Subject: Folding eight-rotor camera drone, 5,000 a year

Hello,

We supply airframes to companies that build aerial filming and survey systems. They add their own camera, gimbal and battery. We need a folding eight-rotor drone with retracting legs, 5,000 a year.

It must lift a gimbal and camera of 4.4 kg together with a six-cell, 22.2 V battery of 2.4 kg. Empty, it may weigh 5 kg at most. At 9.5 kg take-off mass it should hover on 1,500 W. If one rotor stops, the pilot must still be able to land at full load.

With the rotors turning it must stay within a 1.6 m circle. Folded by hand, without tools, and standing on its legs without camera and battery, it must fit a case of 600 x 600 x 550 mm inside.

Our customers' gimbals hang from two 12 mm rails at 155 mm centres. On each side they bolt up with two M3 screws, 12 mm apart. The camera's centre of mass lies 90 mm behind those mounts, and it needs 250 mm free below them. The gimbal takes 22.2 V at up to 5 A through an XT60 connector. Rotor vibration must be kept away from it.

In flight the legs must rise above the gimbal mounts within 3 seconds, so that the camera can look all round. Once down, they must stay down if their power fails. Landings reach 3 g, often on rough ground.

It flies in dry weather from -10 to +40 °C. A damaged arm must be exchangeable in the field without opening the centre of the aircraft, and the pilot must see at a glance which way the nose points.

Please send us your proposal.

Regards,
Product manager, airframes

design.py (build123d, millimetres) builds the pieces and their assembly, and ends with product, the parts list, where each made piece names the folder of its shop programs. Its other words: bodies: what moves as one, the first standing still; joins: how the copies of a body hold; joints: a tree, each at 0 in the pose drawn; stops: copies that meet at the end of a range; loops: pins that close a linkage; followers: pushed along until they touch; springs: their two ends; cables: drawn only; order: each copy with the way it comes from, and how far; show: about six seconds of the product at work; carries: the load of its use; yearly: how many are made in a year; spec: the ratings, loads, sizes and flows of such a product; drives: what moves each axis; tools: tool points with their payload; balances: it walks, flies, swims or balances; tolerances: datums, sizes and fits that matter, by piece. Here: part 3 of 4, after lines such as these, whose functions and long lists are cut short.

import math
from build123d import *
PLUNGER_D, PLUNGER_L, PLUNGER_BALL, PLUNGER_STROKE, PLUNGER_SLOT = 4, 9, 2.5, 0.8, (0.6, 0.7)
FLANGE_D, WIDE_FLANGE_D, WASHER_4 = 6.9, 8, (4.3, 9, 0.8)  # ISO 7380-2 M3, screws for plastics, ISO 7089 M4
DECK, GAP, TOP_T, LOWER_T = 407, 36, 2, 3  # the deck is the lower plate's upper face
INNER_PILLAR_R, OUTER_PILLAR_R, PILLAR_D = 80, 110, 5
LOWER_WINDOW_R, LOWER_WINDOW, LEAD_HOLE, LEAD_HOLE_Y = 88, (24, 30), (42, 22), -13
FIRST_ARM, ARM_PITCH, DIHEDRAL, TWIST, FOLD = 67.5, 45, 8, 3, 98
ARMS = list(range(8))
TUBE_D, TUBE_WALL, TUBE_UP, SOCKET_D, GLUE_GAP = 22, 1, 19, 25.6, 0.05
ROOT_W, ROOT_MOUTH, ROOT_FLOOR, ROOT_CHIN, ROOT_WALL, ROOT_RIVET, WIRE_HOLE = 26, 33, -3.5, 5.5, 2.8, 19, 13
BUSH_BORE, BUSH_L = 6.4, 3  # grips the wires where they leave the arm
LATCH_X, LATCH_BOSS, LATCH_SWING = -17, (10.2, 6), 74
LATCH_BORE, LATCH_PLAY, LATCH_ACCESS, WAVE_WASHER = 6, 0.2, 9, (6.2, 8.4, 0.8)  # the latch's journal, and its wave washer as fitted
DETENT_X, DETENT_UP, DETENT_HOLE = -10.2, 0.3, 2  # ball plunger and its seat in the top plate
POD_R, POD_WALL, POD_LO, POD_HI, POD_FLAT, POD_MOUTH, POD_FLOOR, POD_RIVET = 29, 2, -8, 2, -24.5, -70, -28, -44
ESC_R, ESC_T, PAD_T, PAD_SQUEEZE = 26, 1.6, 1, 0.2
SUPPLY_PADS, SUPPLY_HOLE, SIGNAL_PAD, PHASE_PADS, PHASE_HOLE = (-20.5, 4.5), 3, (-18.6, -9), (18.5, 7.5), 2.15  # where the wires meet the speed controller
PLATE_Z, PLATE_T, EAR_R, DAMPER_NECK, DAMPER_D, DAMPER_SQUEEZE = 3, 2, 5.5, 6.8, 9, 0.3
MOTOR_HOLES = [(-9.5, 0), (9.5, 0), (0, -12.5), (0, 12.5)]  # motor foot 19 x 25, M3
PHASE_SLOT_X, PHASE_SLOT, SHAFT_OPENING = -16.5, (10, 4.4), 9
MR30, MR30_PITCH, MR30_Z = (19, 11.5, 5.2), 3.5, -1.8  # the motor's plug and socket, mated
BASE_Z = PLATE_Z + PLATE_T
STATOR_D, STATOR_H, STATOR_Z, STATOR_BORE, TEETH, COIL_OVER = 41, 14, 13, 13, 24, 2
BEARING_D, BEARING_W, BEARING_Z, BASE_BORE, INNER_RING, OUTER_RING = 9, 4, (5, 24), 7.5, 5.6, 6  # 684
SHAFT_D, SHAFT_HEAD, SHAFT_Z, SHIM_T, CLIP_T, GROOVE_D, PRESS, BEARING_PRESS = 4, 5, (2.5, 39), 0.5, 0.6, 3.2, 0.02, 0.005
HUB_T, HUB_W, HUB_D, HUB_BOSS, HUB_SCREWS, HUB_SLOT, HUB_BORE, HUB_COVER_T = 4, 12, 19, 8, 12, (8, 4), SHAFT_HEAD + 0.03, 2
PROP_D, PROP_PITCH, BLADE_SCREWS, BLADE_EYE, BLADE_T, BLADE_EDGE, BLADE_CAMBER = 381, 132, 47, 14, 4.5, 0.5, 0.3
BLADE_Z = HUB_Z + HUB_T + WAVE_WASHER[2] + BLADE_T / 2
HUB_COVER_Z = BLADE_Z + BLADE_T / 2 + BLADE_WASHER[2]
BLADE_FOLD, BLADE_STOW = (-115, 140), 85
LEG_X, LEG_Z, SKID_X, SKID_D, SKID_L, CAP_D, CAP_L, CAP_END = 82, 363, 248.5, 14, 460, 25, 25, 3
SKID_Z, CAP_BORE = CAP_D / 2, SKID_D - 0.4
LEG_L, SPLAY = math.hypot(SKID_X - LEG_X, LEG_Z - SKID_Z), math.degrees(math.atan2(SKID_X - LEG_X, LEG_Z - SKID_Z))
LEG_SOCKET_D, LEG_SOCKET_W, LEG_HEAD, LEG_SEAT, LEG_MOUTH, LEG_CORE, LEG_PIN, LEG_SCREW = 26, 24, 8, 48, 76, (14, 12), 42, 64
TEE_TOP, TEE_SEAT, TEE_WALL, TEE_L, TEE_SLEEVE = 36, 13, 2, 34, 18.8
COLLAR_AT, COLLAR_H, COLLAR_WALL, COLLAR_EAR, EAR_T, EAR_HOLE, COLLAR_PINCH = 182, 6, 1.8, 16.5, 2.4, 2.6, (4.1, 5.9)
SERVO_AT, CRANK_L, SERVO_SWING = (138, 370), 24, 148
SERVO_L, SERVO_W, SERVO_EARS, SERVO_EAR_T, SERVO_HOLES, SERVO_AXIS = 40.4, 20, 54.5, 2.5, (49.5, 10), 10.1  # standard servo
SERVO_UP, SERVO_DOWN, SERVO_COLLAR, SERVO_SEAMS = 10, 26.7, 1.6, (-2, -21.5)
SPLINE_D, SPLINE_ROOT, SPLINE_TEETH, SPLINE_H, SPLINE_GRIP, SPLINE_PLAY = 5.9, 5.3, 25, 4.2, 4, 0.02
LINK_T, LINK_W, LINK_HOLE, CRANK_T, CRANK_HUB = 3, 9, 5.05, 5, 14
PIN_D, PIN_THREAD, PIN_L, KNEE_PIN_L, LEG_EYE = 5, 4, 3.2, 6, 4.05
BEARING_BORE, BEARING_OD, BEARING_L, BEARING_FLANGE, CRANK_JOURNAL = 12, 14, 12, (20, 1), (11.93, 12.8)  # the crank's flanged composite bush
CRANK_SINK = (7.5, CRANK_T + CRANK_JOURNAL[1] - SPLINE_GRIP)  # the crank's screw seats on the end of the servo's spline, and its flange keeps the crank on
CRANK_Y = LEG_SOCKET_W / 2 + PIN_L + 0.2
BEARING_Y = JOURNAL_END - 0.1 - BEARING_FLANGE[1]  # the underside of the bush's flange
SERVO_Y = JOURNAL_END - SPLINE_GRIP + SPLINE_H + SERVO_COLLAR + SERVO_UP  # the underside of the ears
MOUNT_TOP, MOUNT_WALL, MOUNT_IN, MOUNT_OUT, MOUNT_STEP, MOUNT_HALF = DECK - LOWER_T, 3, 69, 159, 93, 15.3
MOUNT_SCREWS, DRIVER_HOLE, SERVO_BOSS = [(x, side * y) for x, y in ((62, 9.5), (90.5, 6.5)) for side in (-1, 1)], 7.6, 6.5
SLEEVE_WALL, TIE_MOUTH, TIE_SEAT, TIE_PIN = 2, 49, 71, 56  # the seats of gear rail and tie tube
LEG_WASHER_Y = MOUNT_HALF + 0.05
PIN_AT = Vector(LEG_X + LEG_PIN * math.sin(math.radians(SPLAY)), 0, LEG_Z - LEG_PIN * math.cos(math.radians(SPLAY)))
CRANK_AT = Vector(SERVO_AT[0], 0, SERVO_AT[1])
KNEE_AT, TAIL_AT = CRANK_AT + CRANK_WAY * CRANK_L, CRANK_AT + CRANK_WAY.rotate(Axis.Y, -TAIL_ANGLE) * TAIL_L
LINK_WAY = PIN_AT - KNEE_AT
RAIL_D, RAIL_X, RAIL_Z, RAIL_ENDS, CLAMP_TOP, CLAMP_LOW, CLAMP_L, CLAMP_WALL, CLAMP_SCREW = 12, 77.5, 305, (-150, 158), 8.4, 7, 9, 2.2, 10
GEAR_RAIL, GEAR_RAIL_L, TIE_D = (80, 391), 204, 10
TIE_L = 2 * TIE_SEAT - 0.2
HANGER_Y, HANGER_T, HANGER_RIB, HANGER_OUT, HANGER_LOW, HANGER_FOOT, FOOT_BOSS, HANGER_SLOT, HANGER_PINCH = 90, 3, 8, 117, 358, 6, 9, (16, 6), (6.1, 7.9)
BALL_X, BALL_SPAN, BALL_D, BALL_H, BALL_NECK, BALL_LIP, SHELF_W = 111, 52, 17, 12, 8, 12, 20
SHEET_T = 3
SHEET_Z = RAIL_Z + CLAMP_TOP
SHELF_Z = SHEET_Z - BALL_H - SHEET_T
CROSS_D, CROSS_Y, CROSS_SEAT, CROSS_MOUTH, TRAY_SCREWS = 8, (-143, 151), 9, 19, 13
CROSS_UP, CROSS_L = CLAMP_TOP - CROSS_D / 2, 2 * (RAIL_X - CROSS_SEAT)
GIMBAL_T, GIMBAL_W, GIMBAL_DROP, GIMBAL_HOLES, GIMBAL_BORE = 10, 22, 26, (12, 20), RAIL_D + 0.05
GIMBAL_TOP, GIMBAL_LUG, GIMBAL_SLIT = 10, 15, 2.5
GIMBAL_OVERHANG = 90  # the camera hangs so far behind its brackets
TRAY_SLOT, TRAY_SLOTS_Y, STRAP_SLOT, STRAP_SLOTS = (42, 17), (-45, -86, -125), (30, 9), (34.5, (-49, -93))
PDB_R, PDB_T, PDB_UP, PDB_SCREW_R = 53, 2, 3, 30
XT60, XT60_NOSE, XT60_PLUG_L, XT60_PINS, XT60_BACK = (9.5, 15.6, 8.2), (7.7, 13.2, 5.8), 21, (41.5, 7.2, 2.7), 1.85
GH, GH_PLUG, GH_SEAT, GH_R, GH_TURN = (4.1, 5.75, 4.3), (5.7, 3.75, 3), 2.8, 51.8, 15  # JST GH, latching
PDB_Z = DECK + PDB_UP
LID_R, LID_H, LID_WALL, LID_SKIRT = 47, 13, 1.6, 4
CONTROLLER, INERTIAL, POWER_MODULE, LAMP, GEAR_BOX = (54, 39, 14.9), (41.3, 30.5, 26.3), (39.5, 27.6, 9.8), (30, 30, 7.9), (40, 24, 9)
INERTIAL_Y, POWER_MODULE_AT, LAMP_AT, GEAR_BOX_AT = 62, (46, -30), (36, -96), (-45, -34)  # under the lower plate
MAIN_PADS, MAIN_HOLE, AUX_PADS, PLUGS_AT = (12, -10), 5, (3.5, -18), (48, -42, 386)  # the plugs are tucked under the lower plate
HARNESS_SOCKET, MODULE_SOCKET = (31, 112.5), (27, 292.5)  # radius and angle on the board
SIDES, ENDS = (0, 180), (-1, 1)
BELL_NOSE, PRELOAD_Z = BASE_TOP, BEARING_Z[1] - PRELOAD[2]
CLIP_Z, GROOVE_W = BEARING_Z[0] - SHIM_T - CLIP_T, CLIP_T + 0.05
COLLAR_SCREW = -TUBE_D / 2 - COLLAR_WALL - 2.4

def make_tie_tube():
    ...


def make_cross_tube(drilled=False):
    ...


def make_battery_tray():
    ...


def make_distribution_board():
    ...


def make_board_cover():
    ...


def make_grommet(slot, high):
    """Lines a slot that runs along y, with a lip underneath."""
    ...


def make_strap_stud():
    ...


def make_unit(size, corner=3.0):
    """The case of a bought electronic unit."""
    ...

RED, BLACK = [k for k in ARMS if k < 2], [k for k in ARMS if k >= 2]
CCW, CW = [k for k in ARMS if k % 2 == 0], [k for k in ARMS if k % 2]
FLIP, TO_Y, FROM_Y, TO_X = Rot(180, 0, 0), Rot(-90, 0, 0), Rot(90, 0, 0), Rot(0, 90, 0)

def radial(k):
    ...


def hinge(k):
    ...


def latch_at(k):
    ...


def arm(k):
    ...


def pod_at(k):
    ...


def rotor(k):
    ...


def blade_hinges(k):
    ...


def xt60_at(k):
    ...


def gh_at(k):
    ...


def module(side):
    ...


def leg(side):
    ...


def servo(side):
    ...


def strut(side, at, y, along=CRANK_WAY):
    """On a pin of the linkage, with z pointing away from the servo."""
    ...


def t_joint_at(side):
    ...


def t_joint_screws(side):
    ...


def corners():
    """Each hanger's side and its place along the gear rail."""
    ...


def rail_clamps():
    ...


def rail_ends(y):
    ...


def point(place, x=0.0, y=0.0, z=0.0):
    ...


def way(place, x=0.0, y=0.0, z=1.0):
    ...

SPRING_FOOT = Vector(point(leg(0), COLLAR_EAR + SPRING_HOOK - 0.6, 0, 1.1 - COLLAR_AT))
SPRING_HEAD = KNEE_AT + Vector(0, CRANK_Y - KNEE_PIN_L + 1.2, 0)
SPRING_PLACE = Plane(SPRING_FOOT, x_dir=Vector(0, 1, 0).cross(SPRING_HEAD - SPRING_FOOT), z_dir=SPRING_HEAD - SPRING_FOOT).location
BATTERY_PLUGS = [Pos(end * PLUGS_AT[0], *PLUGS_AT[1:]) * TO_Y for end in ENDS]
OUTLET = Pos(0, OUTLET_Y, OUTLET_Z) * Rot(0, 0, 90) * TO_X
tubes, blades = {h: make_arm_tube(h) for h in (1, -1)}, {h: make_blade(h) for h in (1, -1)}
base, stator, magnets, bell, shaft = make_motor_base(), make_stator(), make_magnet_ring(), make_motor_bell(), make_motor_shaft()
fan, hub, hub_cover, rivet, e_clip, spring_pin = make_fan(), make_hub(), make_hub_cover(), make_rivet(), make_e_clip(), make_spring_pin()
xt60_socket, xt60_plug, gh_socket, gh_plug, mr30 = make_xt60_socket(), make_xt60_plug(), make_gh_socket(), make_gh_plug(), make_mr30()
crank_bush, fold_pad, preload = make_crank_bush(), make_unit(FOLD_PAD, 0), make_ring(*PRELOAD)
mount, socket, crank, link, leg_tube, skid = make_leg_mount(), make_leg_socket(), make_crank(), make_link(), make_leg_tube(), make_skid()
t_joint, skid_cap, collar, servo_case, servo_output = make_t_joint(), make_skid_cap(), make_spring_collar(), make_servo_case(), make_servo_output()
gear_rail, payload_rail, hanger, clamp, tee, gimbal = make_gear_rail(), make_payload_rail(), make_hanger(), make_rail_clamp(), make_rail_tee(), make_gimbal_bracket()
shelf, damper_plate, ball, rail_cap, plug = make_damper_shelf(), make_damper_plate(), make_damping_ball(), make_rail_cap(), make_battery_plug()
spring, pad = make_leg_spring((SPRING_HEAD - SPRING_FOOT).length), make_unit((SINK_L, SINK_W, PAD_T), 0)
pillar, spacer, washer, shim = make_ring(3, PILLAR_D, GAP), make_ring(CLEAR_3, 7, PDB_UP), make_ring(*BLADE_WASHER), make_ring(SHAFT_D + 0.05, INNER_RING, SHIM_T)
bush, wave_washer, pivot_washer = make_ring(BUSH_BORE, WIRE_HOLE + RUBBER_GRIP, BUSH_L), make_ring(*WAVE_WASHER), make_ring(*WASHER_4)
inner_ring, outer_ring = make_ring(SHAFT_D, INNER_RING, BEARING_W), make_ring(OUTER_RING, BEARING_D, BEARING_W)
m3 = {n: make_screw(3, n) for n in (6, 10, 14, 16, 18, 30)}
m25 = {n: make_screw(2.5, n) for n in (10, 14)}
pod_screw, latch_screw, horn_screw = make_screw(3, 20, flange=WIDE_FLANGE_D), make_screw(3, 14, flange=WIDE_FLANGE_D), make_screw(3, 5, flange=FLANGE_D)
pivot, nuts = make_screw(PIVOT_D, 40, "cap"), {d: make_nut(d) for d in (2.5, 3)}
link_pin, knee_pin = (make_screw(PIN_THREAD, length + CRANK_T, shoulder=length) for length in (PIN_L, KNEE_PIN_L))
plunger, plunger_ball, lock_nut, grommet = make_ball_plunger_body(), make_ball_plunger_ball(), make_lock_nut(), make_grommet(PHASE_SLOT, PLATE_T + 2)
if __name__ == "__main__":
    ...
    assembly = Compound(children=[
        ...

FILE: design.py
        *[pod_at(k) * Pos(x, y, PLATE_Z) * FLIP * m3[6] for k in ARMS for x, y in MOTOR_HOLES],  # Motor screw, thread lock
        *[pod_at(k) * stator for k in ARMS],  # Motor stator
        *[pod_at(k) * Pos(0, 0, z) * outer_ring for k in ARMS for z in BEARING_Z],  # Bearing outer ring
        *[rotor(k) * Pos(0, 0, z) * inner_ring for k in ARMS for z in BEARING_Z],  # Bearing inner ring
        *[rotor(k) * magnets for k in ARMS],  # Motor magnet ring
        *[rotor(k) * bell for k in ARMS],  # Motor bell
        *[rotor(k) * shaft for k in ARMS],  # Motor shaft
        *[pod_at(k) * Pos(0, 0, PRELOAD_Z) * preload for k in ARMS],  # Preload washer
        *[rotor(k) * Pos(0, 0, CLIP_Z + CLIP_T) * shim for k in ARMS],  # Shaft shim
        *[rotor(k) * Pos(0, 0, CLIP_Z) * e_clip for k in ARMS],  # Shaft clip
        *[rotor(k) * fan for k in ARMS],  # Motor fan
        *[rotor(k) * hub for k in ARMS],  # Propeller hub
        *[rotor(k) * Pos(0, 0, HUB_COVER_Z) * hub_cover for k in RED],  # Red hub cover
        *[rotor(k) * Pos(0, 0, HUB_COVER_Z) * hub_cover for k in BLACK],  # Hub cover
        *[rotor(k) * Pos(0, end * HUB_SCREWS / 2, HUB_COVER_Z + HUB_COVER_T) * m3[18] for k in ARMS for end in ENDS],  # Hub screw, thread lock
        *[p * blades[1] for k in CCW for p in blade_hinges(k)],  # Propeller blade CCW
        *[p * blades[-1] for k in CW for p in blade_hinges(k)],  # Propeller blade CW
        *[p * Pos(0, 0, -BLADE_T / 2 - WAVE_WASHER[2]) * wave_washer for k in ARMS for p in blade_hinges(k)],  # Blade wave washer
        *[p * Pos(0, 0, BLADE_T / 2) * washer for k in ARMS for p in blade_hinges(k)],  # Blade washer
        *[p * Pos(0, 0, HUB_COVER_Z + HUB_COVER_T - BLADE_Z) * m3[10] for k in ARMS for p in blade_hinges(k)],  # Blade screw, thread lock
        Pos(0, LEAD_HOLE_Y, MOUNT_TOP) * Rot(0, 0, 90) * make_grommet(LEAD_HOLE, LOWER_T + 1),  # Lead grommet-1
        *[Pos(0, 0, DECK) * p * spacer for p in PolarLocations(PDB_SCREW_R, 4)],  # Board spacer
        Pos(0, 0, PDB_Z) * make_distribution_board(),  # Distribution board-1
        *[xt60_at(k) * xt60_socket for k in ARMS],  # Arm power socket
        *[xt60_at(k) * xt60_plug for k in ARMS],  # Arm power plug
        *[gh_at(k) * gh_socket for k in ARMS],  # Arm signal socket
        *[gh_at(k) * gh_plug for k in ARMS],  # Arm signal plug
        Pos(0, 0, PDB_Z + PDB_T) * make_board_cover(),  # Board cover-1
        *[Pos(0, 0, MOUNT_TOP) * p * FLIP * m3[16] for p in PolarLocations(PDB_SCREW_R, 4)],  # Board screw
        Pos(0, 0, PDB_Z + PDB_T + LID_H) * make_unit(CONTROLLER),  # Flight controller-1
        Pos(0, INERTIAL_Y, MOUNT_TOP) * FLIP * make_unit(INERTIAL),  # Inertial unit-1
        Pos(*POWER_MODULE_AT, MOUNT_TOP) * FLIP * make_unit(POWER_MODULE),  # Power module-1
        Pos(*LAMP_AT, MOUNT_TOP) * FLIP * make_unit(LAMP),  # Status light-1
        Pos(*GEAR_BOX_AT, MOUNT_TOP) * FLIP * make_unit(GEAR_BOX),  # Gear controller-1
        *[p * plug for p in BATTERY_PLUGS[:1]],  # Battery plug plus
        *[p * plug for p in BATTERY_PLUGS[1:]],  # Battery plug minus
        OUTLET * xt60_socket,  # Gimbal power socket-1
        *[module(s) * mount for s in SIDES],  # Leg mount
        *[module(s) * Pos(SERVO_AT[0], BEARING_Y, SERVO_AT[1]) * TO_Y * crank_bush for s in SIDES],  # Crank bush
        *[module(s) * Pos(x, y, DECK) * m3[10] for s in SIDES for x, y in MOUNT_SCREWS],  # Mount screw
        *[servo(s) * servo_case for s in SIDES],  # Servo case
        *[strut(s, CRANK_AT, SERVO_Y) * servo_output for s in SIDES],  # Servo output
        *[servo(s) * Pos(SERVO_AXIS - SERVO_L / 2, 0, 0) * p * FLIP * m25[10] for s in SIDES for p in GridLocations(*SERVO_HOLES, 2, 2)],  # Servo screw

        *[strut(s, CRANK_AT, CRANK_Y) * FLIP * crank for s in SIDES],  # Crank
        *[strut(s, CRANK_AT, CRANK_Y + CRANK_SINK[1]) * horn_screw for s in SIDES],  # Crank screw, thread lock
        *[strut(s, KNEE_AT, CRANK_Y - 0.3, LINK_WAY) * link for s in SIDES],  # Leg link
        *[strut(s, KNEE_AT, CRANK_Y - KNEE_PIN_L) * knee_pin for s in SIDES],  # Knee pin, thread lock
        *[strut(s, PIN_AT, LEG_SOCKET_W / 2 + PIN_L) * FLIP * link_pin for s in SIDES],  # Link pin, thread lock
        *[leg(s) * socket for s in SIDES],  # Leg socket
        *[leg(s) * Pos(0, end * LEG_WASHER_Y, 0) * Rot(-90 * end, 0, 0) * pivot_washer for s, end in corners()],  # Leg pivot washer
        *[leg(s) * Pos(0, -LEG_WASHER_Y - WASHER_4[2], 0) * FROM_Y * pivot for s in SIDES],  # Leg pivot screw
        *[leg(s) * Pos(0, LEG_WASHER_Y + WASHER_4[2], 0) * TO_Y * lock_nut for s in SIDES],  # Leg pivot nut
        *[leg(s) * Pos(0, 0, TEE_SEAT - LEG_L) * leg_tube for s in SIDES],  # Leg tube
        *[leg(s) * Pos(LEG_SOCKET_D / 2, 0, -LEG_SCREW) * TO_X * m3[30] for s in SIDES],  # Leg screw, thread lock
        *[leg(s) * Pos(-LEG_SOCKET_D / 2, 0, -LEG_SCREW) * Rot(0, -90, 0) * nuts[3] for s in SIDES],  # Leg nut
        *[leg(s) * Pos(0, 0, -COLLAR_AT) * collar for s in SIDES],  # Spring collar
        *[leg(s) * Pos(COLLAR_SCREW, -COLLAR_PINCH[0], -COLLAR_AT) * FROM_Y * m25[10] for s in SIDES],  # Collar screw
        *[module(s) * SPRING_PLACE * spring for s in SIDES],  # Leg spring
        *[t_joint_at(s) * t_joint for s in SIDES],  # T-joint
        *[p * m25[10] for s in SIDES for p in t_joint_screws(s)],  # T-joint screw
        *[leg(s) * Pos(0, -SKID_L / 2, -LEG_L) * TO_Y * skid for s in SIDES],  # Skid
        *[module(s) * Pos(SKID_X, end * (SKID_L / 2 + CAP_END - CAP_L), SKID_Z) * Rot(-90 * end, 0, 0) * skid_cap for s, end in corners()],  # Skid cap
        *[module(s) * Pos(GEAR_RAIL[0], -GEAR_RAIL_L / 2, GEAR_RAIL[1]) * TO_Y * gear_rail for s in SIDES],  # Gear rail
        Pos(-TIE_L / 2, 0, GEAR_RAIL[1]) * TO_X * make_tie_tube(),  # Tie tube-1
        *[module(s) * Pos(x, 0, GEAR_RAIL[1]) * spring_pin for s in SIDES for x in (TIE_PIN, GEAR_RAIL[0])],  # Mount pin
        *[module(s) * Pos(GEAR_RAIL[0], end * GEAR_RAIL_L / 2, GEAR_RAIL[1]) * Rot(-90 * end, 0, 0) * rail_cap for s, end in corners()],  # Rail cap
        *[Pos(end * RAIL_X, RAIL_ENDS[0], RAIL_Z) * FROM_Y * rail_cap for end in ENDS],  # Rail cap
        *[Pos(end * RAIL_X, RAIL_ENDS[1], RAIL_Z) * TO_Y * rail_cap for end in ENDS],  # Rail cap
        *[module(s) * Pos(0, end * HANGER_Y, 0) * FROM_Y * hanger for s, end in corners()],  # Hanger
        *[module(s) * Pos(GEAR_RAIL[0] - CLAMP_SCREW, end * HANGER_Y, GEAR_RAIL[1] - HANGER_PINCH[0]) * FLIP * m3[14] for s, end in corners()],  # Hanger screw
        *[module(s) * Pos(GEAR_RAIL[0], end * HANGER_Y, GEAR_RAIL[1]) * spring_pin for s, end in corners()],  # Hanger pin
        *[module(s) * Pos(BALL_X, end * HANGER_Y, SHELF_Z) * shelf for s, end in corners()],  # Damper shelf
        *[module(s) * Pos(BALL_X, end * HANGER_Y + y * HANGER_FOOT, SHELF_Z) * FLIP * m3[10] for s, end in corners() for y in ENDS],  # Shelf screw
        *[module(s) * Pos(BALL_X, end * HANGER_Y + y * BALL_SPAN / 2, SHEET_Z - BALL_H / 2) * ball for s, end in corners() for y in ENDS],  # Damping ball
        *[module(s) * Pos(BALL_X, end * HANGER_Y, SHEET_Z + SHEET_T * (end < 0)) * (FLIP if end < 0 else Rot()) * damper_plate for s, end in corners()],  # Damper plate
        *[p * clamp for p in rail_clamps()],  # Rail clamp
        *[p * Pos(end * CLAMP_SCREW, CLAMP_TOP + SHEET_T, 0) * TO_Y * m3[18] for p in rail_clamps() for end in ENDS],  # Clamp screw
        *[p * TO_Y * spring_pin for p in rail_clamps()],  # Clamp pin
        *[Pos(end * RAIL_X, RAIL_ENDS[0], RAIL_Z) * TO_Y * payload_rail for end in (1, -1)],  # Payload rail
        *[p * tee for p in rail_ends(CROSS_Y[0])],  # Rail tee
        *[p * gimbal for p in rail_ends(CROSS_Y[1])],  # Gimbal bracket
        *[p * Pos(CLAMP_SCREW, GIMBAL_TOP, 0) * TO_Y * m3[16] for p in rail_ends(CROSS_Y[1])],  # Gimbal clamp screw, thread lock
        *[p * TO_Y * spring_pin for p in rail_ends(CROSS_Y[1])],  # Gimbal pin
        Pos(CROSS_SEAT - RAIL_X, CROSS_Y[0], RAIL_Z + CROSS_UP) * TO_X * make_cross_tube(True),  # Rear cross tube-1
        Pos(CROSS_SEAT - RAIL_X, CROSS_Y[1], RAIL_Z + CROSS_UP) * TO_X * make_cross_tube(),  # Front cross tube-1
        Pos(0, 0, SHEET_Z) * make_battery_tray(),  # Battery tray-1
        *[Pos(end * TRAY_SCREWS / 2, CROSS_Y[0], SHEET_Z + SHEET_T) * m25[14] for end in ENDS],  # Tray screw, thread lock
        *[Pos(end * TRAY_SCREWS / 2, CROSS_Y[0], SHEET_Z - CROSS_D) * FLIP * nuts[2.5] for end in ENDS],  # Tray nut
        Pos(0, CROSS_Y[0], SHEET_Z - CROSS_D) * FLIP * make_strap_stud(),  # Strap stud-1
    ])


# The product

def made(folder, material, finish, **more):
    return {"folder": folder, "material": material, "finish": finish, **more}


def bought(name, material, finish, grams, **more):
    return {"bought": name, "material": material, "finish": finish, "grams": grams, **more}


def screw(name):
    return {"bought": name, "finish": "blackened steel"}


def thread(d, pitch, start, end, male=True):
    return {"male": male, "d": d, "pitch": pitch, "from": [0, 0, start], "to": [0, 0, end]}


def forming(d, length, head="button"):
    return bought(f"thread-forming screw for plastics {d} x {length}, {head} head, hexagon socket", "steel", "blackened steel", round(0.006 * d * d * (length + 4), 2), threads=[thread(d, -0.4 * d, 0, -length)])


def named(piece, *numbers):
    return [f"{piece}-{n}" for n in numbers]


def of(piece, k, each=1, among=None):
    """The copies of a piece that belong to arm k; red and handed pieces are counted by themselves."""
    if among is None and piece in ("Arm root", "Pod", "Hub cover"):
        piece, among = (f"Red {piece.lower()}", RED) if k in RED else (piece, BLACK)
    elif among is None and piece in ("Arm tube", "Propeller blade"):
        piece, among = (f"{piece} CCW", CCW) if k in CCW else (f"{piece} CW", CW)
    first = (among or ARMS).index(k) * each + 1
    return named(piece, *range(first, first + each))


def one(piece, k):
    return of(piece, k)[0]


def on_leg(piece, side, each=1):
    return of(piece, side, each, SIDES)


def every(piece, count):
    return named(piece, *range(1, count + 1))


def put(copies, come=None, travel=40):
    return {"put": copies, **({"from": come, "travel": travel} if come else {})}


def stowed(k):
    """What is set by hand before arm k folds: its latch is opened, and its blades are laid along it."""
    swing = BLADE_STOW if k in CCW else -BLADE_STOW
    return {f"latch {k + 1}": LATCH_SWING, f"blade {k + 1}a": swing, f"blade {k + 1}b": -swing}


UP, DOWN, AHEAD, ASTERN = [0, 0, 1], [0, 0, -1], [0, 1, 0], [0, -1, 0]
NYLON, LAMINATE, CARBON, BLACK_PLASTIC, RED_PLASTIC = "PA6-GF30", "phenolic laminate", "#3a3a3e plastic", "#1e1e20 plastic", "#e3222d plastic"
STRONG_TUBE = "carbon fibre laminate"  # for the tubes that landings and the camera load most
MOTOR = "frameless brushless outrunner motor 4114, 24 slots, 22 poles, 400 KV, 22.2 V 500 W"
SERVO = "hobby servo standard 60 g, digital, metal gears, potentiometer, 180 deg, 6 V, 2.5 N m"
PLUNGER = "ball plunger M4 x 9, slot, steel, locking patch, 4 to 9 N"
NAME = {0: "right", 180: "left"}
bodies, joins, joints, stops, followers, loops, springs, drives, cables, arm_groups, leg_groups = {"frame": []}, [], [], [], [], [], [], [], [], [], []

for k in ARMS:
    n, up, down, outward = k + 1, way(pod_at(k)), way(pod_at(k), z=-1), way(arm(k), 1, 0, 0)
    outers, inners, washers, waves = (of(piece, k, 2) for piece in ("Bearing outer ring", "Bearing inner ring", "Blade washer", "Blade wave washer"))
    bodies[f"latch {n}"] = [one("Latch", k), one("Latch screw", k), one("Detent plunger", k)]
    bodies[f"detent {n}"] = of("Detent ball", k)
    bodies[f"arm {n}"] = [one(p, k) for p in ("Arm root", "Cable bush", "Arm tube", "Pod", "Pod rivet", "Pod cover", "Heat sink", "Thermal pad", "Speed controller", "Motor plug", "Motor plate", "Phase wire grommet", "Motor base", "Motor stator", "Preload washer")]
    bodies[f"arm {n}"] += of("Root rivet", k, 2) + of("Motor damper", k, 4) + of("Pod screw", k, 4) + of("Motor screw, thread lock", k, 4) + outers
    bodies[f"rotor {n}"] = [one(p, k) for p in ("Motor bell", "Motor magnet ring", "Motor shaft", "Shaft shim", "Shaft clip", "Motor fan", "Propeller hub", "Hub cover")]
    bodies[f"rotor {n}"] += inners + washers + waves + of("Hub screw, thread lock", k, 2) + of("Blade screw, thread lock", k, 2)
    joins += [[one(a, k), one(b, k), how] for a, b, how in (("Arm root", "Arm tube", "glue"), ("Pod", "Arm tube", "glue"), ("Motor stator", "Motor base", "glue"),
                                                           ("Motor magnet ring", "Motor bell", "glue"), ("Motor shaft", "Motor bell", "press"),
                                                           ("Phase wire grommet", "Motor plate", "press"), ("Cable bush", "Arm root", "press"), ("Fold pad", "Arm bracket", "glue"),
                                                           ("Motor plug", "Pod", "glue"), ("Arm power plug", "Arm power socket", "press"), ("Arm signal plug", "Arm signal socket", "press"))]
    joins.append([one("Thermal pad", k), one("Heat sink", k), "glue"])  # it is only tacky, and squeezed between board and sink
    joins += [[one(piece, k), "Distribution board-1", "solder"] for piece in ("Arm power socket", "Arm signal socket")]
    joins += [[outers[0], one("Motor base", k), "press"]] + [[ring, one("Motor shaft", k), "press"] for ring in inners]
    joints += [
        {"name": f"latch {n}", "type": "hinge", "on": "frame", "moves": f"latch {n}", "at": point(latch_at(k)), "axis": UP, "range": [0, LATCH_SWING], "holds_by": [one("Wave washer", k), one("Latch screw", k)]},
        {"name": f"detent {n}", "type": "slide", "on": f"latch {n}", "moves": f"detent {n}", "at": point(latch_at(k), DETENT_X), "axis": UP, "range": [0, PLUNGER_STROKE]},
        {"name": f"fold {n}", "type": "hinge", "on": "frame", "moves": f"arm {n}", "at": point(hinge(k)), "axis": way(hinge(k), 0, 1, 0), "range": [0, FOLD],
         "after": stowed(k), "holds_by": [one("Latch", k), one("Arm root", k)]},
        {"name": f"rotor {n}", "type": "hinge", "on": f"arm {n}", "moves": f"rotor {n}", "at": point(pod_at(k)), "axis": up if k in CCW else down}]
    followers.append({"joint": f"detent {n}", "between": [one("Detent ball", k), "Top plate-1"], "toward": -1})
    stops += [{"joint": f"fold {n}", "at": 0, "between": [one("Arm root", k), one("Arm bracket", k)]}, {"joint": f"fold {n}", "at": FOLD, "between": [one("Arm root", k), one("Fold pad", k)]},
              {"joint": f"latch {n}", "at": 0, "between": [one("Latch", k), one("Arm root", k)]}]
    for i, (blade, place) in enumerate(zip(of("Propeller blade", k, 2), blade_hinges(k))):
        name = f"blade {n}{'ab'[i]}"
        bodies[name] = [blade]
        joints.append({"name": name, "type": "hinge", "on": f"rotor {n}", "moves": name, "at": point(place), "axis": up if k in CCW else down, "range": list(BLADE_FOLD), "holds_by": [waves[i], blade]})
    drives.append({"joint": f"rotor {n}", "by": [one("Motor stator", k), one("Motor magnet ring", k)], "rated": 0.5, "peak": 0.7, "speed": 8880 * 6})  # unloaded; its blades hold it under 8,000 rpm
    arm_groups += [
        {"group": f"latch {n}", "steps": [put(of("Latch", k)), put(of("Detent plunger", k) + of("Detent ball", k), DOWN, 15)]},
        {"group": f"bell {n}", "steps": [put(of("Motor bell", k)), put(of("Motor shaft", k), up), put([outers[1], inners[1]], down), put(of("Motor magnet ring", k), down)]},
        {"group": f"motor {n}", "steps": [
            put(of("Motor base", k)), put([outers[0], inners[0]], down, 10), put(of("Motor stator", k), up, 25), put(of("Preload washer", k), up, 10), put([f"@bell {n}"], up), put(of("Shaft shim", k), down, 10),
            put(of("Shaft clip", k), way(rotor(k), -1, 0, 0), 30), put(of("Motor plate", k), down, 10), put(of("Motor screw, thread lock", k, 4), down, 15), put(of("Motor damper", k, 4) + of("Phase wire grommet", k), down, 10)]},
        {"group": f"cooler {n}", "steps": [put(of("Pod cover", k)), put(of("Heat sink", k), up, 20), put(of("Thermal pad", k), up, 20)]},
        # The motor's plug hangs through the open pod, and is mated before the speed controller and its cover go in from below
        {"group": f"arm {n}", "steps": [
            put(of("Arm root", k)), put(of("Cable bush", k), outward, 45), put(of("Arm tube", k), outward, 50), put(of("Pod", k), outward, 50), put(of("Root rivet", k, 2)[:1], way(arm(k), 0, -1, 0), 15), put(of("Root rivet", k, 2)[1:], way(arm(k), 0, 1, 0), 15),
            put(of("Pod rivet", k), up, 15), put([f"@motor {n}"], up, 20), put(of("Motor plug", k), down, 20), put(of("Speed controller", k), down, 20), put([f"@cooler {n}"], down, 20),
            put(of("Pod screw", k, 4), up), put(of("Motor fan", k), up, 15), put(of("Propeller hub", k), up, 15), put(waves, up, 15), put(of("Propeller blade", k, 2), up, 25), put(washers, up, 15),
            put(of("Hub cover", k), up, 15), put(of("Hub screw, thread lock", k, 2), up, 25), put(of("Blade screw, thread lock", k, 2), up, 25)]}]

for s in SIDES:
    side, fore, aft, foot = NAME[s], way(module(s), 0, 1, 0), way(module(s), 0, -1, 0), way(leg(s), z=-1)
    part = lambda piece: on_leg(piece, s)[0]
    tee_screws, caps, mount_pins = on_leg("T-joint screw", s, 3), on_leg("Skid cap", s, 2), on_leg("Mount pin", s, 2)
    clamps = [2 * SIDES.index(s) + 1, 2 * SIDES.index(s) + 2, SIDES.index(s) + 5]
    bodies[f"{side} crank"] = [part(p) for p in ("Servo output", "Crank", "Crank screw, thread lock", "Knee pin, thread lock")]
    bodies[f"{side} link"] = [part("Leg link")]
    bodies[f"{side} leg"] = [part(p) for p in ("Leg socket", "Link pin, thread lock", "Leg tube", "Leg screw, thread lock", "Leg nut", "Spring collar", "Collar screw", "Leg spring", "T-joint", "Skid")] + tee_screws + caps
    joins += [[part("Spring collar"), part("Leg tube"), "clamp"], [part("Gear rail"), part("Leg mount"), "glue"], ["Tie tube-1", part("Leg mount"), "glue"]]
    joins += [[part("T-joint"), part(piece), "glue"] for piece in ("Leg tube", "Skid")] + [[cap, part("Skid"), "press"] for cap in caps] + [[part("Crank bush"), part("Leg mount"), "press"]]
    joins += [[pin, fitting, "press"] for pin, fitting in (*zip(mount_pins, 2 * [part("Leg mount")]), *zip(on_leg("Hanger pin", s, 2), on_leg("Hanger", s, 2)),
                                                           *zip(named("Clamp pin", *clamps), named("Rail clamp", *clamps)), (part("Gimbal pin"), part("Gimbal bracket")))]
    joins += [[copy, part("Gear rail"), how] for piece, how in (("Hanger", "clamp"), ("Rail cap", "press")) for copy in on_leg(piece, s, 2)]
    joins += [[copy, part("Payload rail"), "clamp"] for copy in named("Rail clamp", *clamps)]
    joins += [[part("Rail tee"), part("Payload rail"), "glue"], [part("Rail tee"), "Rear cross tube-1", "glue"], [part("Gimbal bracket"), "Front cross tube-1", "glue"], [part("Gimbal bracket"), part("Payload rail"), "clamp"],
              *[[f"Rail cap-{n - SIDES.index(s)}", part("Payload rail"), "press"] for n in (6, 8)]]
    joints += [
        {"name": f"{side} servo", "type": "hinge", "on": "frame", "moves": f"{side} crank", "at": point(servo(s)), "axis": fore, "range": [0, SERVO_SWING], "lifted": True},
        {"name": f"{side} knee", "type": "hinge", "on": f"{side} crank", "moves": f"{side} link", "at": point(module(s), *KNEE_AT), "axis": fore},
        {"name": f"{side} leg", "type": "hinge", "on": "frame", "moves": f"{side} leg", "at": point(leg(s)), "axis": aft}]
    stops.append({"joint": f"{side} servo", "at": 0, "between": [part("Crank"), part("Leg mount")]})
    loops.append({"between": [f"{side} link", f"{side} leg"], "at": point(module(s), *PIN_AT), "axis": fore})
    # The spring holds the knee past centre while the leg is down. Its lanyard goes slack in the leg's last 9 degrees, where the servo lifts alone
    springs.append({"copy": part("Leg spring"), "from": [f"{side} leg", point(module(s), *SPRING_FOOT)], "to": [f"{side} crank", point(module(s), *SPRING_HEAD)]})
    drives.append({"joint": f"{side} servo", "by": [part("Servo case"), part("Servo output")], "rated": 0.8, "peak": 2.5, "speed": 60})
    leg_groups += [
        {"group": f"{side} linkage", "steps": [put([part("Crank")]), put([part("Leg link")], aft, 10), put([part("Knee pin, thread lock")], aft, 20)]},
        {"group": f"{side} module", "steps": [
            put([part("Leg mount")]), put([part("Crank bush")], fore, 30), {"put": [f"@{side} linkage"], "path": [[(CRANK_JOURNAL[1] + 1) * v for v in aft], [0, 0, -70]]},
            put([part("Servo case"), part("Servo output")], fore, 50), put([part("Crank screw, thread lock")], aft, 55), put(on_leg("Servo screw", s, 4), fore, 20)]},
        {"group": f"{side} leg", "steps": [
            put([part("Leg socket")]), put([part("Leg tube")], foot), put([part("Leg screw, thread lock")], way(leg(s), 1, 0, 0)), put([part("Leg nut")], way(leg(s), -1, 0, 0), 10), put([part("Spring collar")], foot, 220),
            put([part("Collar screw")], aft, 20), put([part("T-joint")], foot), put(tee_screws[:1], aft, 20), put(tee_screws[1:2], fore, 20), put([part("Skid")], fore, 260),
            put(tee_screws[2:], way(leg(s), 1, 0, 0), 20), put(caps[:1], aft), put(caps[1:], fore)]}]

joins += [["Strap stud-1", "Rear cross tube-1", "glue"], ["Lead grommet-1", "Lower plate-1", "press"]]
joins += [["Flight controller-1", "Board cover-1", "glue"]] + [[f"{unit}-1", "Lower plate-1", "glue"] for unit in ("Inertial unit", "Power module", "Status light", "Gear controller")]  # foam tape

order = arm_groups + leg_groups + [
    {"group": "rear crossbar", "steps": [put(["Rear cross tube-1"]), put(["Rail tee-1"], [1, 0, 0]), put(["Rail tee-2"], [-1, 0, 0])]},
    {"group": "front crossbar", "steps": [put(["Front cross tube-1"]), put(["Gimbal bracket-1"], [1, 0, 0]), put(["Gimbal bracket-2"], [-1, 0, 0])]},
    {"group": "payload frame", "steps": [
        put(["@rear crossbar"]), put(every("Payload rail", 2), AHEAD), put(named("Rail clamp", 1, 4), AHEAD, 290), put(named("Rail clamp", 5, 6), AHEAD, 210), put(named("Rail clamp", 2, 3), AHEAD, 80),
        put(["@front crossbar"], AHEAD), put(every("Clamp pin", 6) + every("Gimbal pin", 2), UP, 25), put(every("Gimbal clamp screw, thread lock", 2), UP, 25), put(named("Rail cap", 5, 6), ASTERN, 20),
        put(named("Rail cap", 7, 8), AHEAD, 20), put(["Battery tray-1"], UP), put(every("Tray screw, thread lock", 2), UP), put(every("Tray nut", 2) + ["Strap stud-1"], DOWN),
        put(every("Damper plate", 4), UP), put(every("Clamp screw", 12), UP), put(every("Damping ball", 8), DOWN), put(every("Damper shelf", 4), DOWN)]},
    {"group": "undercarriage", "steps": [
        put(["@right module"]), put(["Tie tube-1"], [-1, 0, 0]), put(["@left module"], [-1, 0, 0]), put(every("Gear rail", 2), AHEAD, 180), put(named("Hanger", 2, 3), AHEAD), put(named("Hanger", 1, 4), ASTERN),
        put(every("Mount pin", 4) + every("Hanger pin", 4), UP, 30), put(every("Hanger screw", 4), DOWN, 20), put(named("Rail cap", 2, 3), AHEAD, 20), put(named("Rail cap", 1, 4), ASTERN, 20), put(["@payload frame"], DOWN), put(every("Shelf screw", 8), DOWN)]},
    *[{"group": f"bracket {k + 1}", "steps": [put(of("Arm bracket", k)), put(of("Fold pad", k), way(hinge(k), 1, 0, 0), 20)]} for k in ARMS],
    put(["Lower plate-1"]), put(["Lead grommet-1"], DOWN, 10), put(every("Pillar", 12), UP), put(every("Pillar screw, thread lock", 12), DOWN, 20), *[put([f"@bracket {k + 1}"], UP) for k in ARMS], put(every("Lower bracket screw", 2 * len(ARMS)), DOWN, 20),
    {"group": "power board", "steps": [put(["Distribution board-1"]), put(every("Arm power socket", len(ARMS)) + every("Arm signal socket", len(ARMS)), UP)]},
    put(every("Board spacer", 4), UP), put(["@power board"], UP), put(["Board cover-1"], UP), put(every("Board screw", 4), DOWN, 25),
    put(["Flight controller-1"], UP), put(["Inertial unit-1", "Power module-1", "Status light-1", "Gear controller-1"], DOWN, 35),
    put(["Battery plug plus-1", "Battery plug minus-1", "Gimbal power socket-1"], DOWN, 25), put(["Top plate-1"], UP), put(named("Pillar screw, thread lock", *range(13, 25)), UP, 20), put(every("Upper bracket screw", 2 * len(ARMS)), UP, 20)]
for k in ARMS:  # the latches' screws are driven before servos and wires lie in the way
    order += [put([f"@latch {k + 1}"], UP, 20), put(of("Wave washer", k), DOWN, 45), put(of("Latch screw", k), DOWN, 50)]
order += [put(["@undercarriage"], DOWN), put(every("Mount screw", 8), UP, 50)]  # driven through the top plate's windows
for s in SIDES:
    fore, aft = way(module(s), 0, 1, 0), way(module(s), 0, -1, 0)
    near, far = ([washer] for washer in on_leg("Leg pivot washer", s, 2))
    order += [put([f"@{NAME[s]} leg"], way(leg(s), z=-1), 100), put(near, aft, 10), put(on_leg("Leg pivot screw", s), aft, 45), put(far, fore, 12), put(on_leg("Leg pivot nut", s), fore, 10),
              put(on_leg("Link pin, thread lock", s), fore, 15), {"put": on_leg("Leg spring", s), "in_place": "opened"}]
for k in ARMS:
    order += [{"put": [f"@arm {k + 1}"], "path": [[-5 * v for v in way(arm(k))], [40 * v for v in way(hinge(k), 1, 0, 0)]]}, put(of("Arm pivot screw", k), way(hinge(k), 0, -1, 0), 42),
              put(of("Arm pivot nut", k), way(hinge(k), 0, 1, 0), 10),
              {"put": of("Arm signal plug", k), "path": [[15 * v for v in way(gh_at(k), 1, 0, 0)], [-12 * v for v in way(xt60_at(k), 0, 1, 0)], [0, 0, 45]]},
              {"put": of("Arm power plug", k), "path": [[12 * v for v in way(xt60_at(k), 1, 0, 0)], [0, 0, 45]]}]

# Electrics
# 22.2 V, 68 A in hover and 180 A at peak: six-cell flight battery (the user's), battery plugs, two 8 AWG leads, distribution board. No switch: it is disarmed by radio and unplugged.
#   Leads, pads and plugs carry the hover current for good, and the peak for half a minute.
#   Each motor: XT60, two 14 AWG wires, its 40 A speed controller, MR30, three phase wires. Command: flight controller, harness, distribution board, JST GH, signal lead.
#   Each speed controller makes its own 12 V for the gates and 3.3 V for its microcontroller, and senses the rotor from the idle phase.
# 5 V, 3 A: power module, fed by the distribution board through a 3 A fuse; flight controller, which feeds the inertial unit and the status light.
# 6 V, 8 A: gear controller, fed by the auxiliary lead through a 10 A fuse and commanded by the flight controller; both servos (3.5 A each at stall), each with its own potentiometer.
#   It cuts a servo's power once that leg is down and locked.
# 22.2 V, 5 A: the user's gimbal, from an XT60 socket on two 18 AWG wires, which are spliced to the auxiliary lead behind its fuse.

def cable(d, colour, *stations):
    cables.append({"d": d, "finish": f"{colour} rubber", "through": [list(s) for s in stations]})


def via(body, place, at, heading):
    return body, point(place, *at), way(place, *heading)


def fixed(at, heading, place=Location()):
    return via("frame", place, at, heading)


ALONG, RISING, SINKING = (1, 0, 0), (0, 0, 1), (0, 0, -1)
BOARD_TOP, UNDER, ESC_TOP = PDB_Z + PDB_T, MOUNT_TOP - 4, POD_LO + ESC_T
# An arm's three wires are sleeved together. They pass one side of the inner pillar, in a loop that pays out as the arm folds
ARM_LOOP = [((86, -28, DECK + 11), (1, 0.45, 0.1)), ((99, -9, DECK + 15), (0.3, 1, 0.15)), ((105, 18, DECK + 20), (0.4, 1, 0.15)), ((118, 28, DECK + 22), (1, 0, 0.05)),
            ((133, 14, DECK + 23), (0.4, -1, 0)), ((148, 0, DECK + 23), (1, -0.05, 0))]


def arm_loop(k, aside, above):
    return [fixed(Vector(at) + Vector(-v, u).normalized() * aside + Vector(0, 0, above), (u, v, w), radial(k)) for at, (u, v, w) in ARM_LOOP]


for k in ARMS:
    body = f"arm {k + 1}"
    for side in ENDS:
        cable(3, "black", fixed((XT60_PLUG_L, side * XT60_PINS[1] / 2, 0), ALONG, xt60_at(k)), *arm_loop(k, side * 1.55, 0),
              via(body, arm(k), (ROOT_FLOOR - BUSH_L, side * 1.52, TUBE_UP - 0.6), ALONG), via(body, arm(k), (40, side * 1.52, TUBE_UP - 0.6), ALONG),
              via(body, pod_at(k), (POD_MOUTH, side * 1.7, -2), ALONG), via(body, pod_at(k), (POD_FLOOR - 2, side * 2.4, -2), ALONG),
              via(body, pod_at(k), (SUPPLY_PADS[0], side * SUPPLY_PADS[1], ESC_TOP + 1), (1, side * 0.3, -0.7)))
    cable(1.6, "orange", fixed((GH_PLUG[0] - GH_SEAT, 0, 0), ALONG, gh_at(k)), fixed((INNER_PILLAR_R + 2, -21, DECK + 13), (1, -0.2, 0.2), radial(k)), *arm_loop(k, 0, 2.4)[1:],
          via(body, arm(k), (ROOT_FLOOR - BUSH_L, 0, TUBE_UP + 1.9), ALONG), via(body, arm(k), (40, 0, TUBE_UP + 1.9), ALONG), via(body, pod_at(k), (POD_MOUTH, 0, 1), ALONG),
          via(body, pod_at(k), (POD_FLOOR + 1, -1, 1), (1, -0.3, 0)), via(body, pod_at(k), (*SIGNAL_PAD, ESC_TOP + 0.4), (0.3, -0.5, -1)))
    for phase in (-1, 0, 1):
        cable(2.3, "black", via(body, pod_at(k), (PHASE_SLOT_X, phase * 2.6, STATOR_Z - COIL_OVER), SINKING), via(body, pod_at(k), (PHASE_SLOT_X, phase * 2.6, BASE_Z + 0.2), SINKING),
              via(body, pod_at(k), (-MR30[0] / 2, phase * MR30_PITCH, MR30_Z), ALONG))
        cable(2.3, "black", via(body, pod_at(k), (MR30[0] / 2, phase * MR30_PITCH, MR30_Z), ALONG), via(body, pod_at(k), (PHASE_PADS[0], phase * PHASE_PADS[1], ESC_TOP + 0.8), (1, phase * 0.9, -0.9)))
for end, colour in ((-1, "red"), (1, "black")):  # the battery leads are long enough to bring their plugs out at the tail
    (x, y, z), near = PLUGS_AT, MAIN_PADS[0]
    cable(6, colour, fixed((end * near, MAIN_PADS[1], PDB_Z), SINKING), fixed((end * near, y + 10, z + 2), ASTERN), fixed((end * near, y - 2, z + 1), ASTERN),
          fixed((end * (near + x) / 2, y - 2 - (x - near) / 2, z), (end, 0, 0)), fixed((end * x, y - 2, z), AHEAD), fixed((end * x, y, z), AHEAD))
for x, colour in ((-AUX_PADS[0], "red"), (AUX_PADS[0], "black")):  # the auxiliary lead hangs in a loop under the tail
    cable(3.4, colour, fixed((x, AUX_PADS[1], PDB_Z), SINKING), fixed((x / 2, -34, UNDER - 4), ASTERN), fixed((x - 4, -88, UNDER - 3), (-0.4, -1, -0.3)), fixed((-34, -100 - x, UNDER - 23), (-1, 0.2, 0)),
          fixed((-52 - x, -80, UNDER - 10), (0, 1, 0.6)), fixed((-50 - x, GEAR_BOX_AT[1] - GEAR_BOX[1] / 2, UNDER), AHEAD))
    cable(2.4, colour, fixed((x, AUX_PADS[1], PDB_Z), SINKING), fixed((x, -TIE_D / 2, UNDER), AHEAD), fixed((x, TIE_D / 2, UNDER), AHEAD),  # the gimbal's branch passes over the tie tube
          fixed((-XT60[0], -math.copysign(XT60_PINS[1] / 2, x), 0), ALONG, OUTLET))
for s in SIDES:
    x, y, z = SERVO_AT[0] + SERVO_AXIS, SERVO_Y + SERVO_DOWN - 12, SERVO_AT[1] - 4
    lead = [fixed((x, y, z), ALONG, module(s)), fixed((x + 8, y, z + 8), RISING, module(s)), fixed((x, y, z + 17), (-1, 0, 0.2), module(s)),
            fixed((x - 36, y - 2, UNDER - 2), (-1, 0, 0.2), module(s)), fixed((GEAR_RAIL[0], 42, UNDER), (-1, -0.3, 0), module(s))]
    across = [fixed((GEAR_BOX_AT[0] - GEAR_BOX[0] / 2, GEAR_BOX_AT[1] - 4, UNDER), ALONG)] if s else [fixed((-20, 16, UNDER), (-1, -0.2, 0)), fixed((GEAR_BOX_AT[0], GEAR_BOX_AT[1] + GEAR_BOX[1] / 2, UNDER), ASTERN)]
    cable(2.6, "orange", *lead, *across)
SOCKETS_Z, SOCKETS_Y = BOARD_TOP + LID_H + 6, CONTROLLER[1] / 2
HARNESS, FEED = Rot(0, 0, HARNESS_SOCKET[1]), Rot(0, 0, MODULE_SOCKET[1])
cable(4, "orange", fixed((-10, SOCKETS_Y, SOCKETS_Z + 5), (-0.3, 1, 0)), fixed((LID_R + 5, 0, SOCKETS_Z + 8), ALONG, HARNESS), fixed((LID_R + 17.5, 0, SOCKETS_Z - 4.4), SINKING, HARNESS),
      fixed((LID_R + 5, 0, BOARD_TOP + 2.2), (-1, 0, 0), HARNESS), fixed((HARNESS_SOCKET[0] + 3, 0, BOARD_TOP + 2.2), (-1, 0, 0), HARNESS))


def through_window(turn, across):
    """Over an arm's plug, and down beside its wires through a window of the lower plate."""
    window = Rot(0, 0, turn)
    return fixed((LOWER_WINDOW_R - 14, across, DECK + 19), (1, 0, -0.2), window), fixed((LOWER_WINDOW_R + 2, across, DECK), SINKING, window)


module_face = POWER_MODULE_AT[1] - POWER_MODULE[1] / 2
cable(3, "black", fixed((18, -SOCKETS_Y, SOCKETS_Z), (0.3, -1, 0)), *through_window(-45, -4.5), fixed((POWER_MODULE_AT[0] + 14, module_face, UNDER - 2), (0, 1, 0.5)))
cable(2.4, "black", fixed((10, -SOCKETS_Y, SOCKETS_Z), (0.3, -1, 0)), *through_window(-45, -12.5), fixed((LAMP_AT[0] + LAMP[0] / 2, LAMP_AT[1], UNDER), (-1, -0.6, 0.3)))
for end, colour in ((-1, "red"), (1, "black")):
    cable(1.6, colour, fixed((MODULE_SOCKET[0] + 6.3, end, BOARD_TOP + 2.5), ALONG, FEED), fixed((PDB_R, end, BOARD_TOP + 3), (1, 0.2, 0.1), FEED), *through_window(-45, 0.9 * end - 8.6),
          fixed((POWER_MODULE_AT[0] + 8 + end, module_face, UNDER - 1), (0, 1, 0.3)))
for turn, end in ((45, fixed((INERTIAL[0] / 2, INERTIAL_Y, UNDER - 12), (-1, 0, 0))), (225, fixed((GEAR_BOX_AT[0] + 2, GEAR_BOX_AT[1] - GEAR_BOX[1] / 2, UNDER - 2), (1, 1, 0.4)))):
    cable(2.4, "black", fixed((CONTROLLER[0] / 2, 12, SOCKETS_Z), ALONG, Rot(0, 0, turn - 45)), *through_window(turn, -6), end)

ALL_ROTORS = lambda turns: {f"rotor {k + 1}": 360 * turns for k in ARMS}
product = {
    "name": "Folding octocopter camera drone",
    "yearly": 5000,
    "pieces": {
        "Lower plate": made("lower_plate", LAMINATE, CARBON),
        "Top plate": made("top_plate", LAMINATE, "#77777c plastic"),
        "Arm bracket": made("arm_bracket", NYLON, BLACK_PLASTIC),
        "Latch": made("latch", NYLON, RED_PLASTIC),
        "Red arm root": made("arm_root", NYLON, RED_PLASTIC),
        "Arm root": made("arm_root", NYLON, BLACK_PLASTIC),
        "Arm tube CCW": made("arm_tube_ccw", LAMINATE, CARBON),
        "Arm tube CW": made("arm_tube_cw", LAMINATE, CARBON),
        "Red pod": made("pod", NYLON, RED_PLASTIC),
        "Pod": made("pod", NYLON, BLACK_PLASTIC),
        "Pod cover": made("pod_cover", NYLON, BLACK_PLASTIC),
        "Heat sink": made("heat_sink", "aluminium 6063-T6", "black anodised"),
        "Speed controller": made("speed_controller", "FR4", "black plastic"),
        "Motor plate": made("motor_plate", "aluminium 5052-H32", "black anodised"),
        "Motor damper": made("motor_damper", "silicone", "dark grey rubber"),
        "Motor base": made("motor_base", "aluminium A380", "black paint"),
        "Motor bell": made("motor_bell", "aluminium A380", "black paint"),
        "Motor shaft": made("motor_shaft", "stainless steel 420", "stainless steel"),
        "Motor fan": made("motor_fan", NYLON, BLACK_PLASTIC),
        "Propeller hub": made("propeller_hub", "aluminium A380", "black paint"),
        "Red hub cover": made("hub_cover", "aluminium 5052-H32", "red anodised"),

        "Hub cover": made("hub_cover", "aluminium 5052-H32", "black anodised"),
        "Propeller blade CCW": made("blade_ccw", NYLON, "#6b6b6e plastic"),
        "Propeller blade CW": made("blade_cw", NYLON, "#6b6b6e plastic"),
        "Distribution board": made("distribution_board", "FR4", "black plastic"),
        "Board cover": made("board_cover", "PC-ABS V0", BLACK_PLASTIC),
        "Leg mount": made("leg_mount", NYLON, BLACK_PLASTIC),
        "Crank": made("crank", "aluminium 7075-T6", "black anodised"),
        "Leg link": made("leg_link", "aluminium 7075-T6", "black anodised"),
        "Leg socket": made("leg_socket", "aluminium 6061-T6", "black anodised"),
        "Leg tube": made("leg_tube", STRONG_TUBE, CARBON),
        "Spring collar": made("spring_collar", NYLON, BLACK_PLASTIC),
        "T-joint": made("t_joint", NYLON, BLACK_PLASTIC),
        "Skid": made("skid", STRONG_TUBE, CARBON),
        "Skid cap": made("skid_cap", "silicone", "dark grey rubber"),
        "Gear rail": made("gear_rail", LAMINATE, CARBON),
        "Tie tube": made("tie_tube", LAMINATE, CARBON),
        "Hanger": made("hanger", NYLON, BLACK_PLASTIC),
        "Damper shelf": made("damper_shelf", LAMINATE, CARBON),
        "Damper plate": made("damper_plate", LAMINATE, CARBON),
        "Rail clamp": made("rail_clamp", NYLON, BLACK_PLASTIC),
        "Payload rail": made("payload_rail", STRONG_TUBE, CARBON),
        "Rail tee": made("rail_tee", NYLON, BLACK_PLASTIC),
        "Gimbal bracket": made("gimbal_bracket", "aluminium 6061-T6", "black anodised"),
        "Rear cross tube": made("rear_cross_tube", LAMINATE, CARBON),
        "Front cross tube": made("front_cross_tube", LAMINATE, CARBON),
        "Battery tray": made("battery_tray", LAMINATE, CARBON),
        "Motor stator": bought(MOTOR, "copper on silicon steel", "copper", 84),
        "Motor magnet ring": bought(MOTOR, "steel and neodymium", "#3c3c42 paint", 31),
        "Bearing outer ring": {"bought": "BEARING 684"},
        "Bearing inner ring": {"bought": "BEARING 684"},
        "Shaft shim": bought("shim ring 4 x 5.6 x 0.5", "steel", "stainless steel", 0.05),
        "Shaft clip": {"bought": "DIN6799 3.2"},
        "Thermal pad": bought("thermal pad 26 x 31 x 1, 3 W/mK", "silicone", "grey rubber", 2),
        "Cable bush": bought("strain relief bush for a 13 hole, bore 6.4, 3 long", "rubber", "black rubber", 0.3),
        "Phase wire grommet": bought("oval grommet for a slot 10 x 4.4", "silicone rubber", "black rubber", 0.1),
        "Lead grommet": bought("oval grommet for a slot 42 x 22", "silicone rubber", "black rubber", 0.6),
        "Servo case": bought(SERVO, "aluminium and nylon", BLACK_PLASTIC, 59),
        "Servo output": bought(SERVO, "steel", "stainless steel", 1, threads=[thread(3, 0.5, SERVO_UP + SERVO_COLLAR + SPLINE_H, SERVO_UP + 0.2, False)]),
        "Leg spring": bought("extension spring 0.8 x 6, 58.5 free, 70 fitted, with crimped wire lanyard", "stainless spring steel", "stainless steel", 4, flexible=True),
        "Damping ball": bought("gimbal damping ball 17 x 12 for 8 mm holes", "silicone rubber", "black rubber", 2),
        "Rail cap": bought("tube end plug for tube dia. 12 x 1", "rubber", "black rubber", 1),
        "Flight controller": bought("multirotor flight controller with receiver, 54 x 39 x 14.9, 5 V 3 W", "aluminium", "dark grey anodised", 45),
        "Inertial unit": bought("inertial measurement unit 41.3 x 30.5 x 26.3, 5 V 1 W", "aluminium", "dark grey anodised", 50),
        "Power module": bought("power module with voltage sensing, 22.2 V to 5 V 3 A", "ABS", "black plastic", 28),
        "Status light": bought("status light module 30 x 30 x 7.9, 5 V 0.5 W", "PC", "grey plastic", 13),
        "Gear controller": bought("retract controller, 22.2 V in, two servo ports 6 V, 8 A together", "ABS", "black plastic", 15),
        "Arm power socket": bought("XT60PW-F board socket, 60 A", "PA6 and brass", "yellow plastic", 3.5),
        "Arm power plug": bought("XT60H-M plug with sheath, 60 A", "PA6 and brass", "black plastic", 4),
        "Gimbal power socket": bought("XT60-F cable socket, 60 A", "PA6 and brass", "yellow plastic", 3.5),
        "Arm signal socket": bought("JST GH board socket SM02B-GHS-TB, 2 poles", "PA6 and brass", "white plastic", 0.1),
        "Arm signal plug": bought("JST GH latching plug GHR-02V-S, 2 poles", "PA6 and brass", "white plastic", 0.05),
        "Motor plug": bought("MR30 three-pole plug with its socket, 30 A peak", "PA6 and brass", "yellow plastic", 2.6),
        "Crank bush": bought("flanged composite bush 12 x 14 x 12, flange 20", "mild steel strip with sintered bronze and PTFE lining", "tin-plated steel", 4.88),
        "Fold pad": bought("self-adhesive bumper strip 24 x 8 x 1.5, 70 Shore A", "rubber", "black rubber", 0.35),
        **{name: bought("slotted spring pin ISO 8752 2.5 x 16, heavy duty, 4.38 kN", "spring steel", "oiled spring steel", 0.368, flexible=True) for name in ("Mount pin", "Hanger pin", "Clamp pin", "Gimbal pin")},
        "Battery plug plus": bought("AS150 anti-spark battery plug, 150 A", "PA6 and brass", "red plastic", 11),
        "Battery plug minus": bought("XT150 battery plug, 150 A", "PA6 and brass", "black plastic", 8),
        "Pillar": bought("aluminium round spacer M3 x 36, threaded, outside 5", "aluminium", "black anodised", 1.3, threads=[thread(3, 0.5, 0, GAP, False)]),
        "Board spacer": bought("nylon spacer 3.2 x 7 x 3", "PA6", "black plastic", 0.1),
        "Detent plunger": bought(PLUNGER, "mild steel", "blackened steel", 0.67, threads=[thread(PLUNGER_D, 0.7, -PLUNGER_L, 0)]),
        "Detent ball": bought(PLUNGER, "hardened steel", "hardened steel", 0.064),
        "Strap stud": bought("ball stud 6 mm with plain shank 2.6 x 7.8", "steel", "stainless steel", 1.8),
        **{name: bought("light wave washer 6.2 x 8.4 x 0.2, free 1.5, 20 N at 0.8", "stainless spring steel", "stainless steel", 0.04) for name in ("Wave washer", "Blade wave washer")},
        "Preload washer": bought("bearing preload wave washer 7 x 8.9 x 0.15, free 1.3, 8 N at 0.7", "stainless spring steel", "stainless steel", 0.03),
        "Blade washer": bought("ptfe washer 6.2 x 12 x 0.5", "PTFE", "white plastic", 0.09),
        **{name: bought("closed-end blind rivet ISO 15975, 3.2 x 9.5, dome head", "aluminium", finish, 0.3, set=True) for name, finish in (("Root rivet", "black anodised"), ("Pod rivet", "aluminium"))},
        **{name: screw("ISO4762 M4x40") for name in ("Arm pivot screw", "Leg pivot screw")},
        **{name: {"bought": "ISO10511 M4"} for name in ("Arm pivot nut", "Leg pivot nut")},
        **{name: forming(3, 10) for name in ("Lower bracket screw", "Upper bracket screw", "Mount screw", "Shelf screw")},
        **{name: forming(2.5, 10) for name in ("Servo screw", "Collar screw", "T-joint screw")},
        "Leg pivot washer": {"bought": "ISO7089 M4"},
        "Board screw": forming(3, 16),
        "Latch screw": forming(3, 14, "8 mm flanged"),
        "Pod screw": forming(3, 20, "8 mm flanged"),
        "Hanger screw": forming(3, 14),
        "Clamp screw": forming(3, 18),
        "Pillar screw, thread lock": screw("ISO7380 M3x10"),
        "Motor screw, thread lock": screw("ISO7380 M3x6"),
        "Hub screw, thread lock": screw("ISO7380 M3x18"),
        "Blade screw, thread lock": screw("ISO7380 M3x10"),
        "Leg screw, thread lock": screw("ISO7380 M3x30"),
        "Leg nut": {"bought": "ISO4032 M3"},
        "Tray screw, thread lock": screw("ISO7380 M2.5x14"),
        "Tray nut": {"bought": "ISO4032 M2.5"},
        "Gimbal clamp screw, thread lock": screw("ISO7380 M3x16"),
        "Crank screw, thread lock": bought("flanged button screw ISO 7380-2 M3 x 5", "steel", "blackened steel", 0.6, threads=[thread(3, 0.5, 0, -5)]),
        **{name: bought(f"button head shoulder screw, shoulder 5 x {length}, thread M4 x 5", "alloy steel 12.9", "stainless steel", 1.7, threads=[thread(PIN_THREAD, 0.7, -length, -length - CRANK_T)]) for name, length in (("Link pin, thread lock", PIN_L), ("Knee pin, thread lock", KNEE_PIN_L))},
    },
    "bodies": bodies,
    "joins": joins,
    "joints": joints,
    "stops": stops,
    "followers": followers,
    "loops": loops,
    "springs": springs,
    "drives": drives,
    "cables": cables,
    "order": order,
    "tools": [{"on": "Gimbal bracket-1", "at": [0, CROSS_Y[1] - GIMBAL_OVERHANG, RAIL_Z - GIMBAL_HOLES[1]], "payload_kg": 4.4},
              {"on": "Battery tray-1", "at": [0, TRAY_SLOTS_Y[1], SHEET_Z + SHEET_T], "payload_kg": 2.4}],
    "balances": True,
    "carries": [{"on": ["Battery tray-1"], "newtons": 24}, {"on": ["Gimbal bracket-1", "Gimbal bracket-2"], "newtons": 43}],
    "show": [{"move": ALL_ROTORS(2), "seconds": 1},
             {"move": {**ALL_ROTORS(7), "right servo": SERVO_SWING, "left servo": SERVO_SWING}, "seconds": 2},
             {"move": {**ALL_ROTORS(12), "right servo": 0, "left servo": 0}, "seconds": 2},
             {"move": {joint: angle for k in ARMS for joint, angle in stowed(k).items()}, "seconds": 0.7},
             {"move": {f"fold {k + 1}": FOLD for k in ARMS}, "seconds": 1.3}],
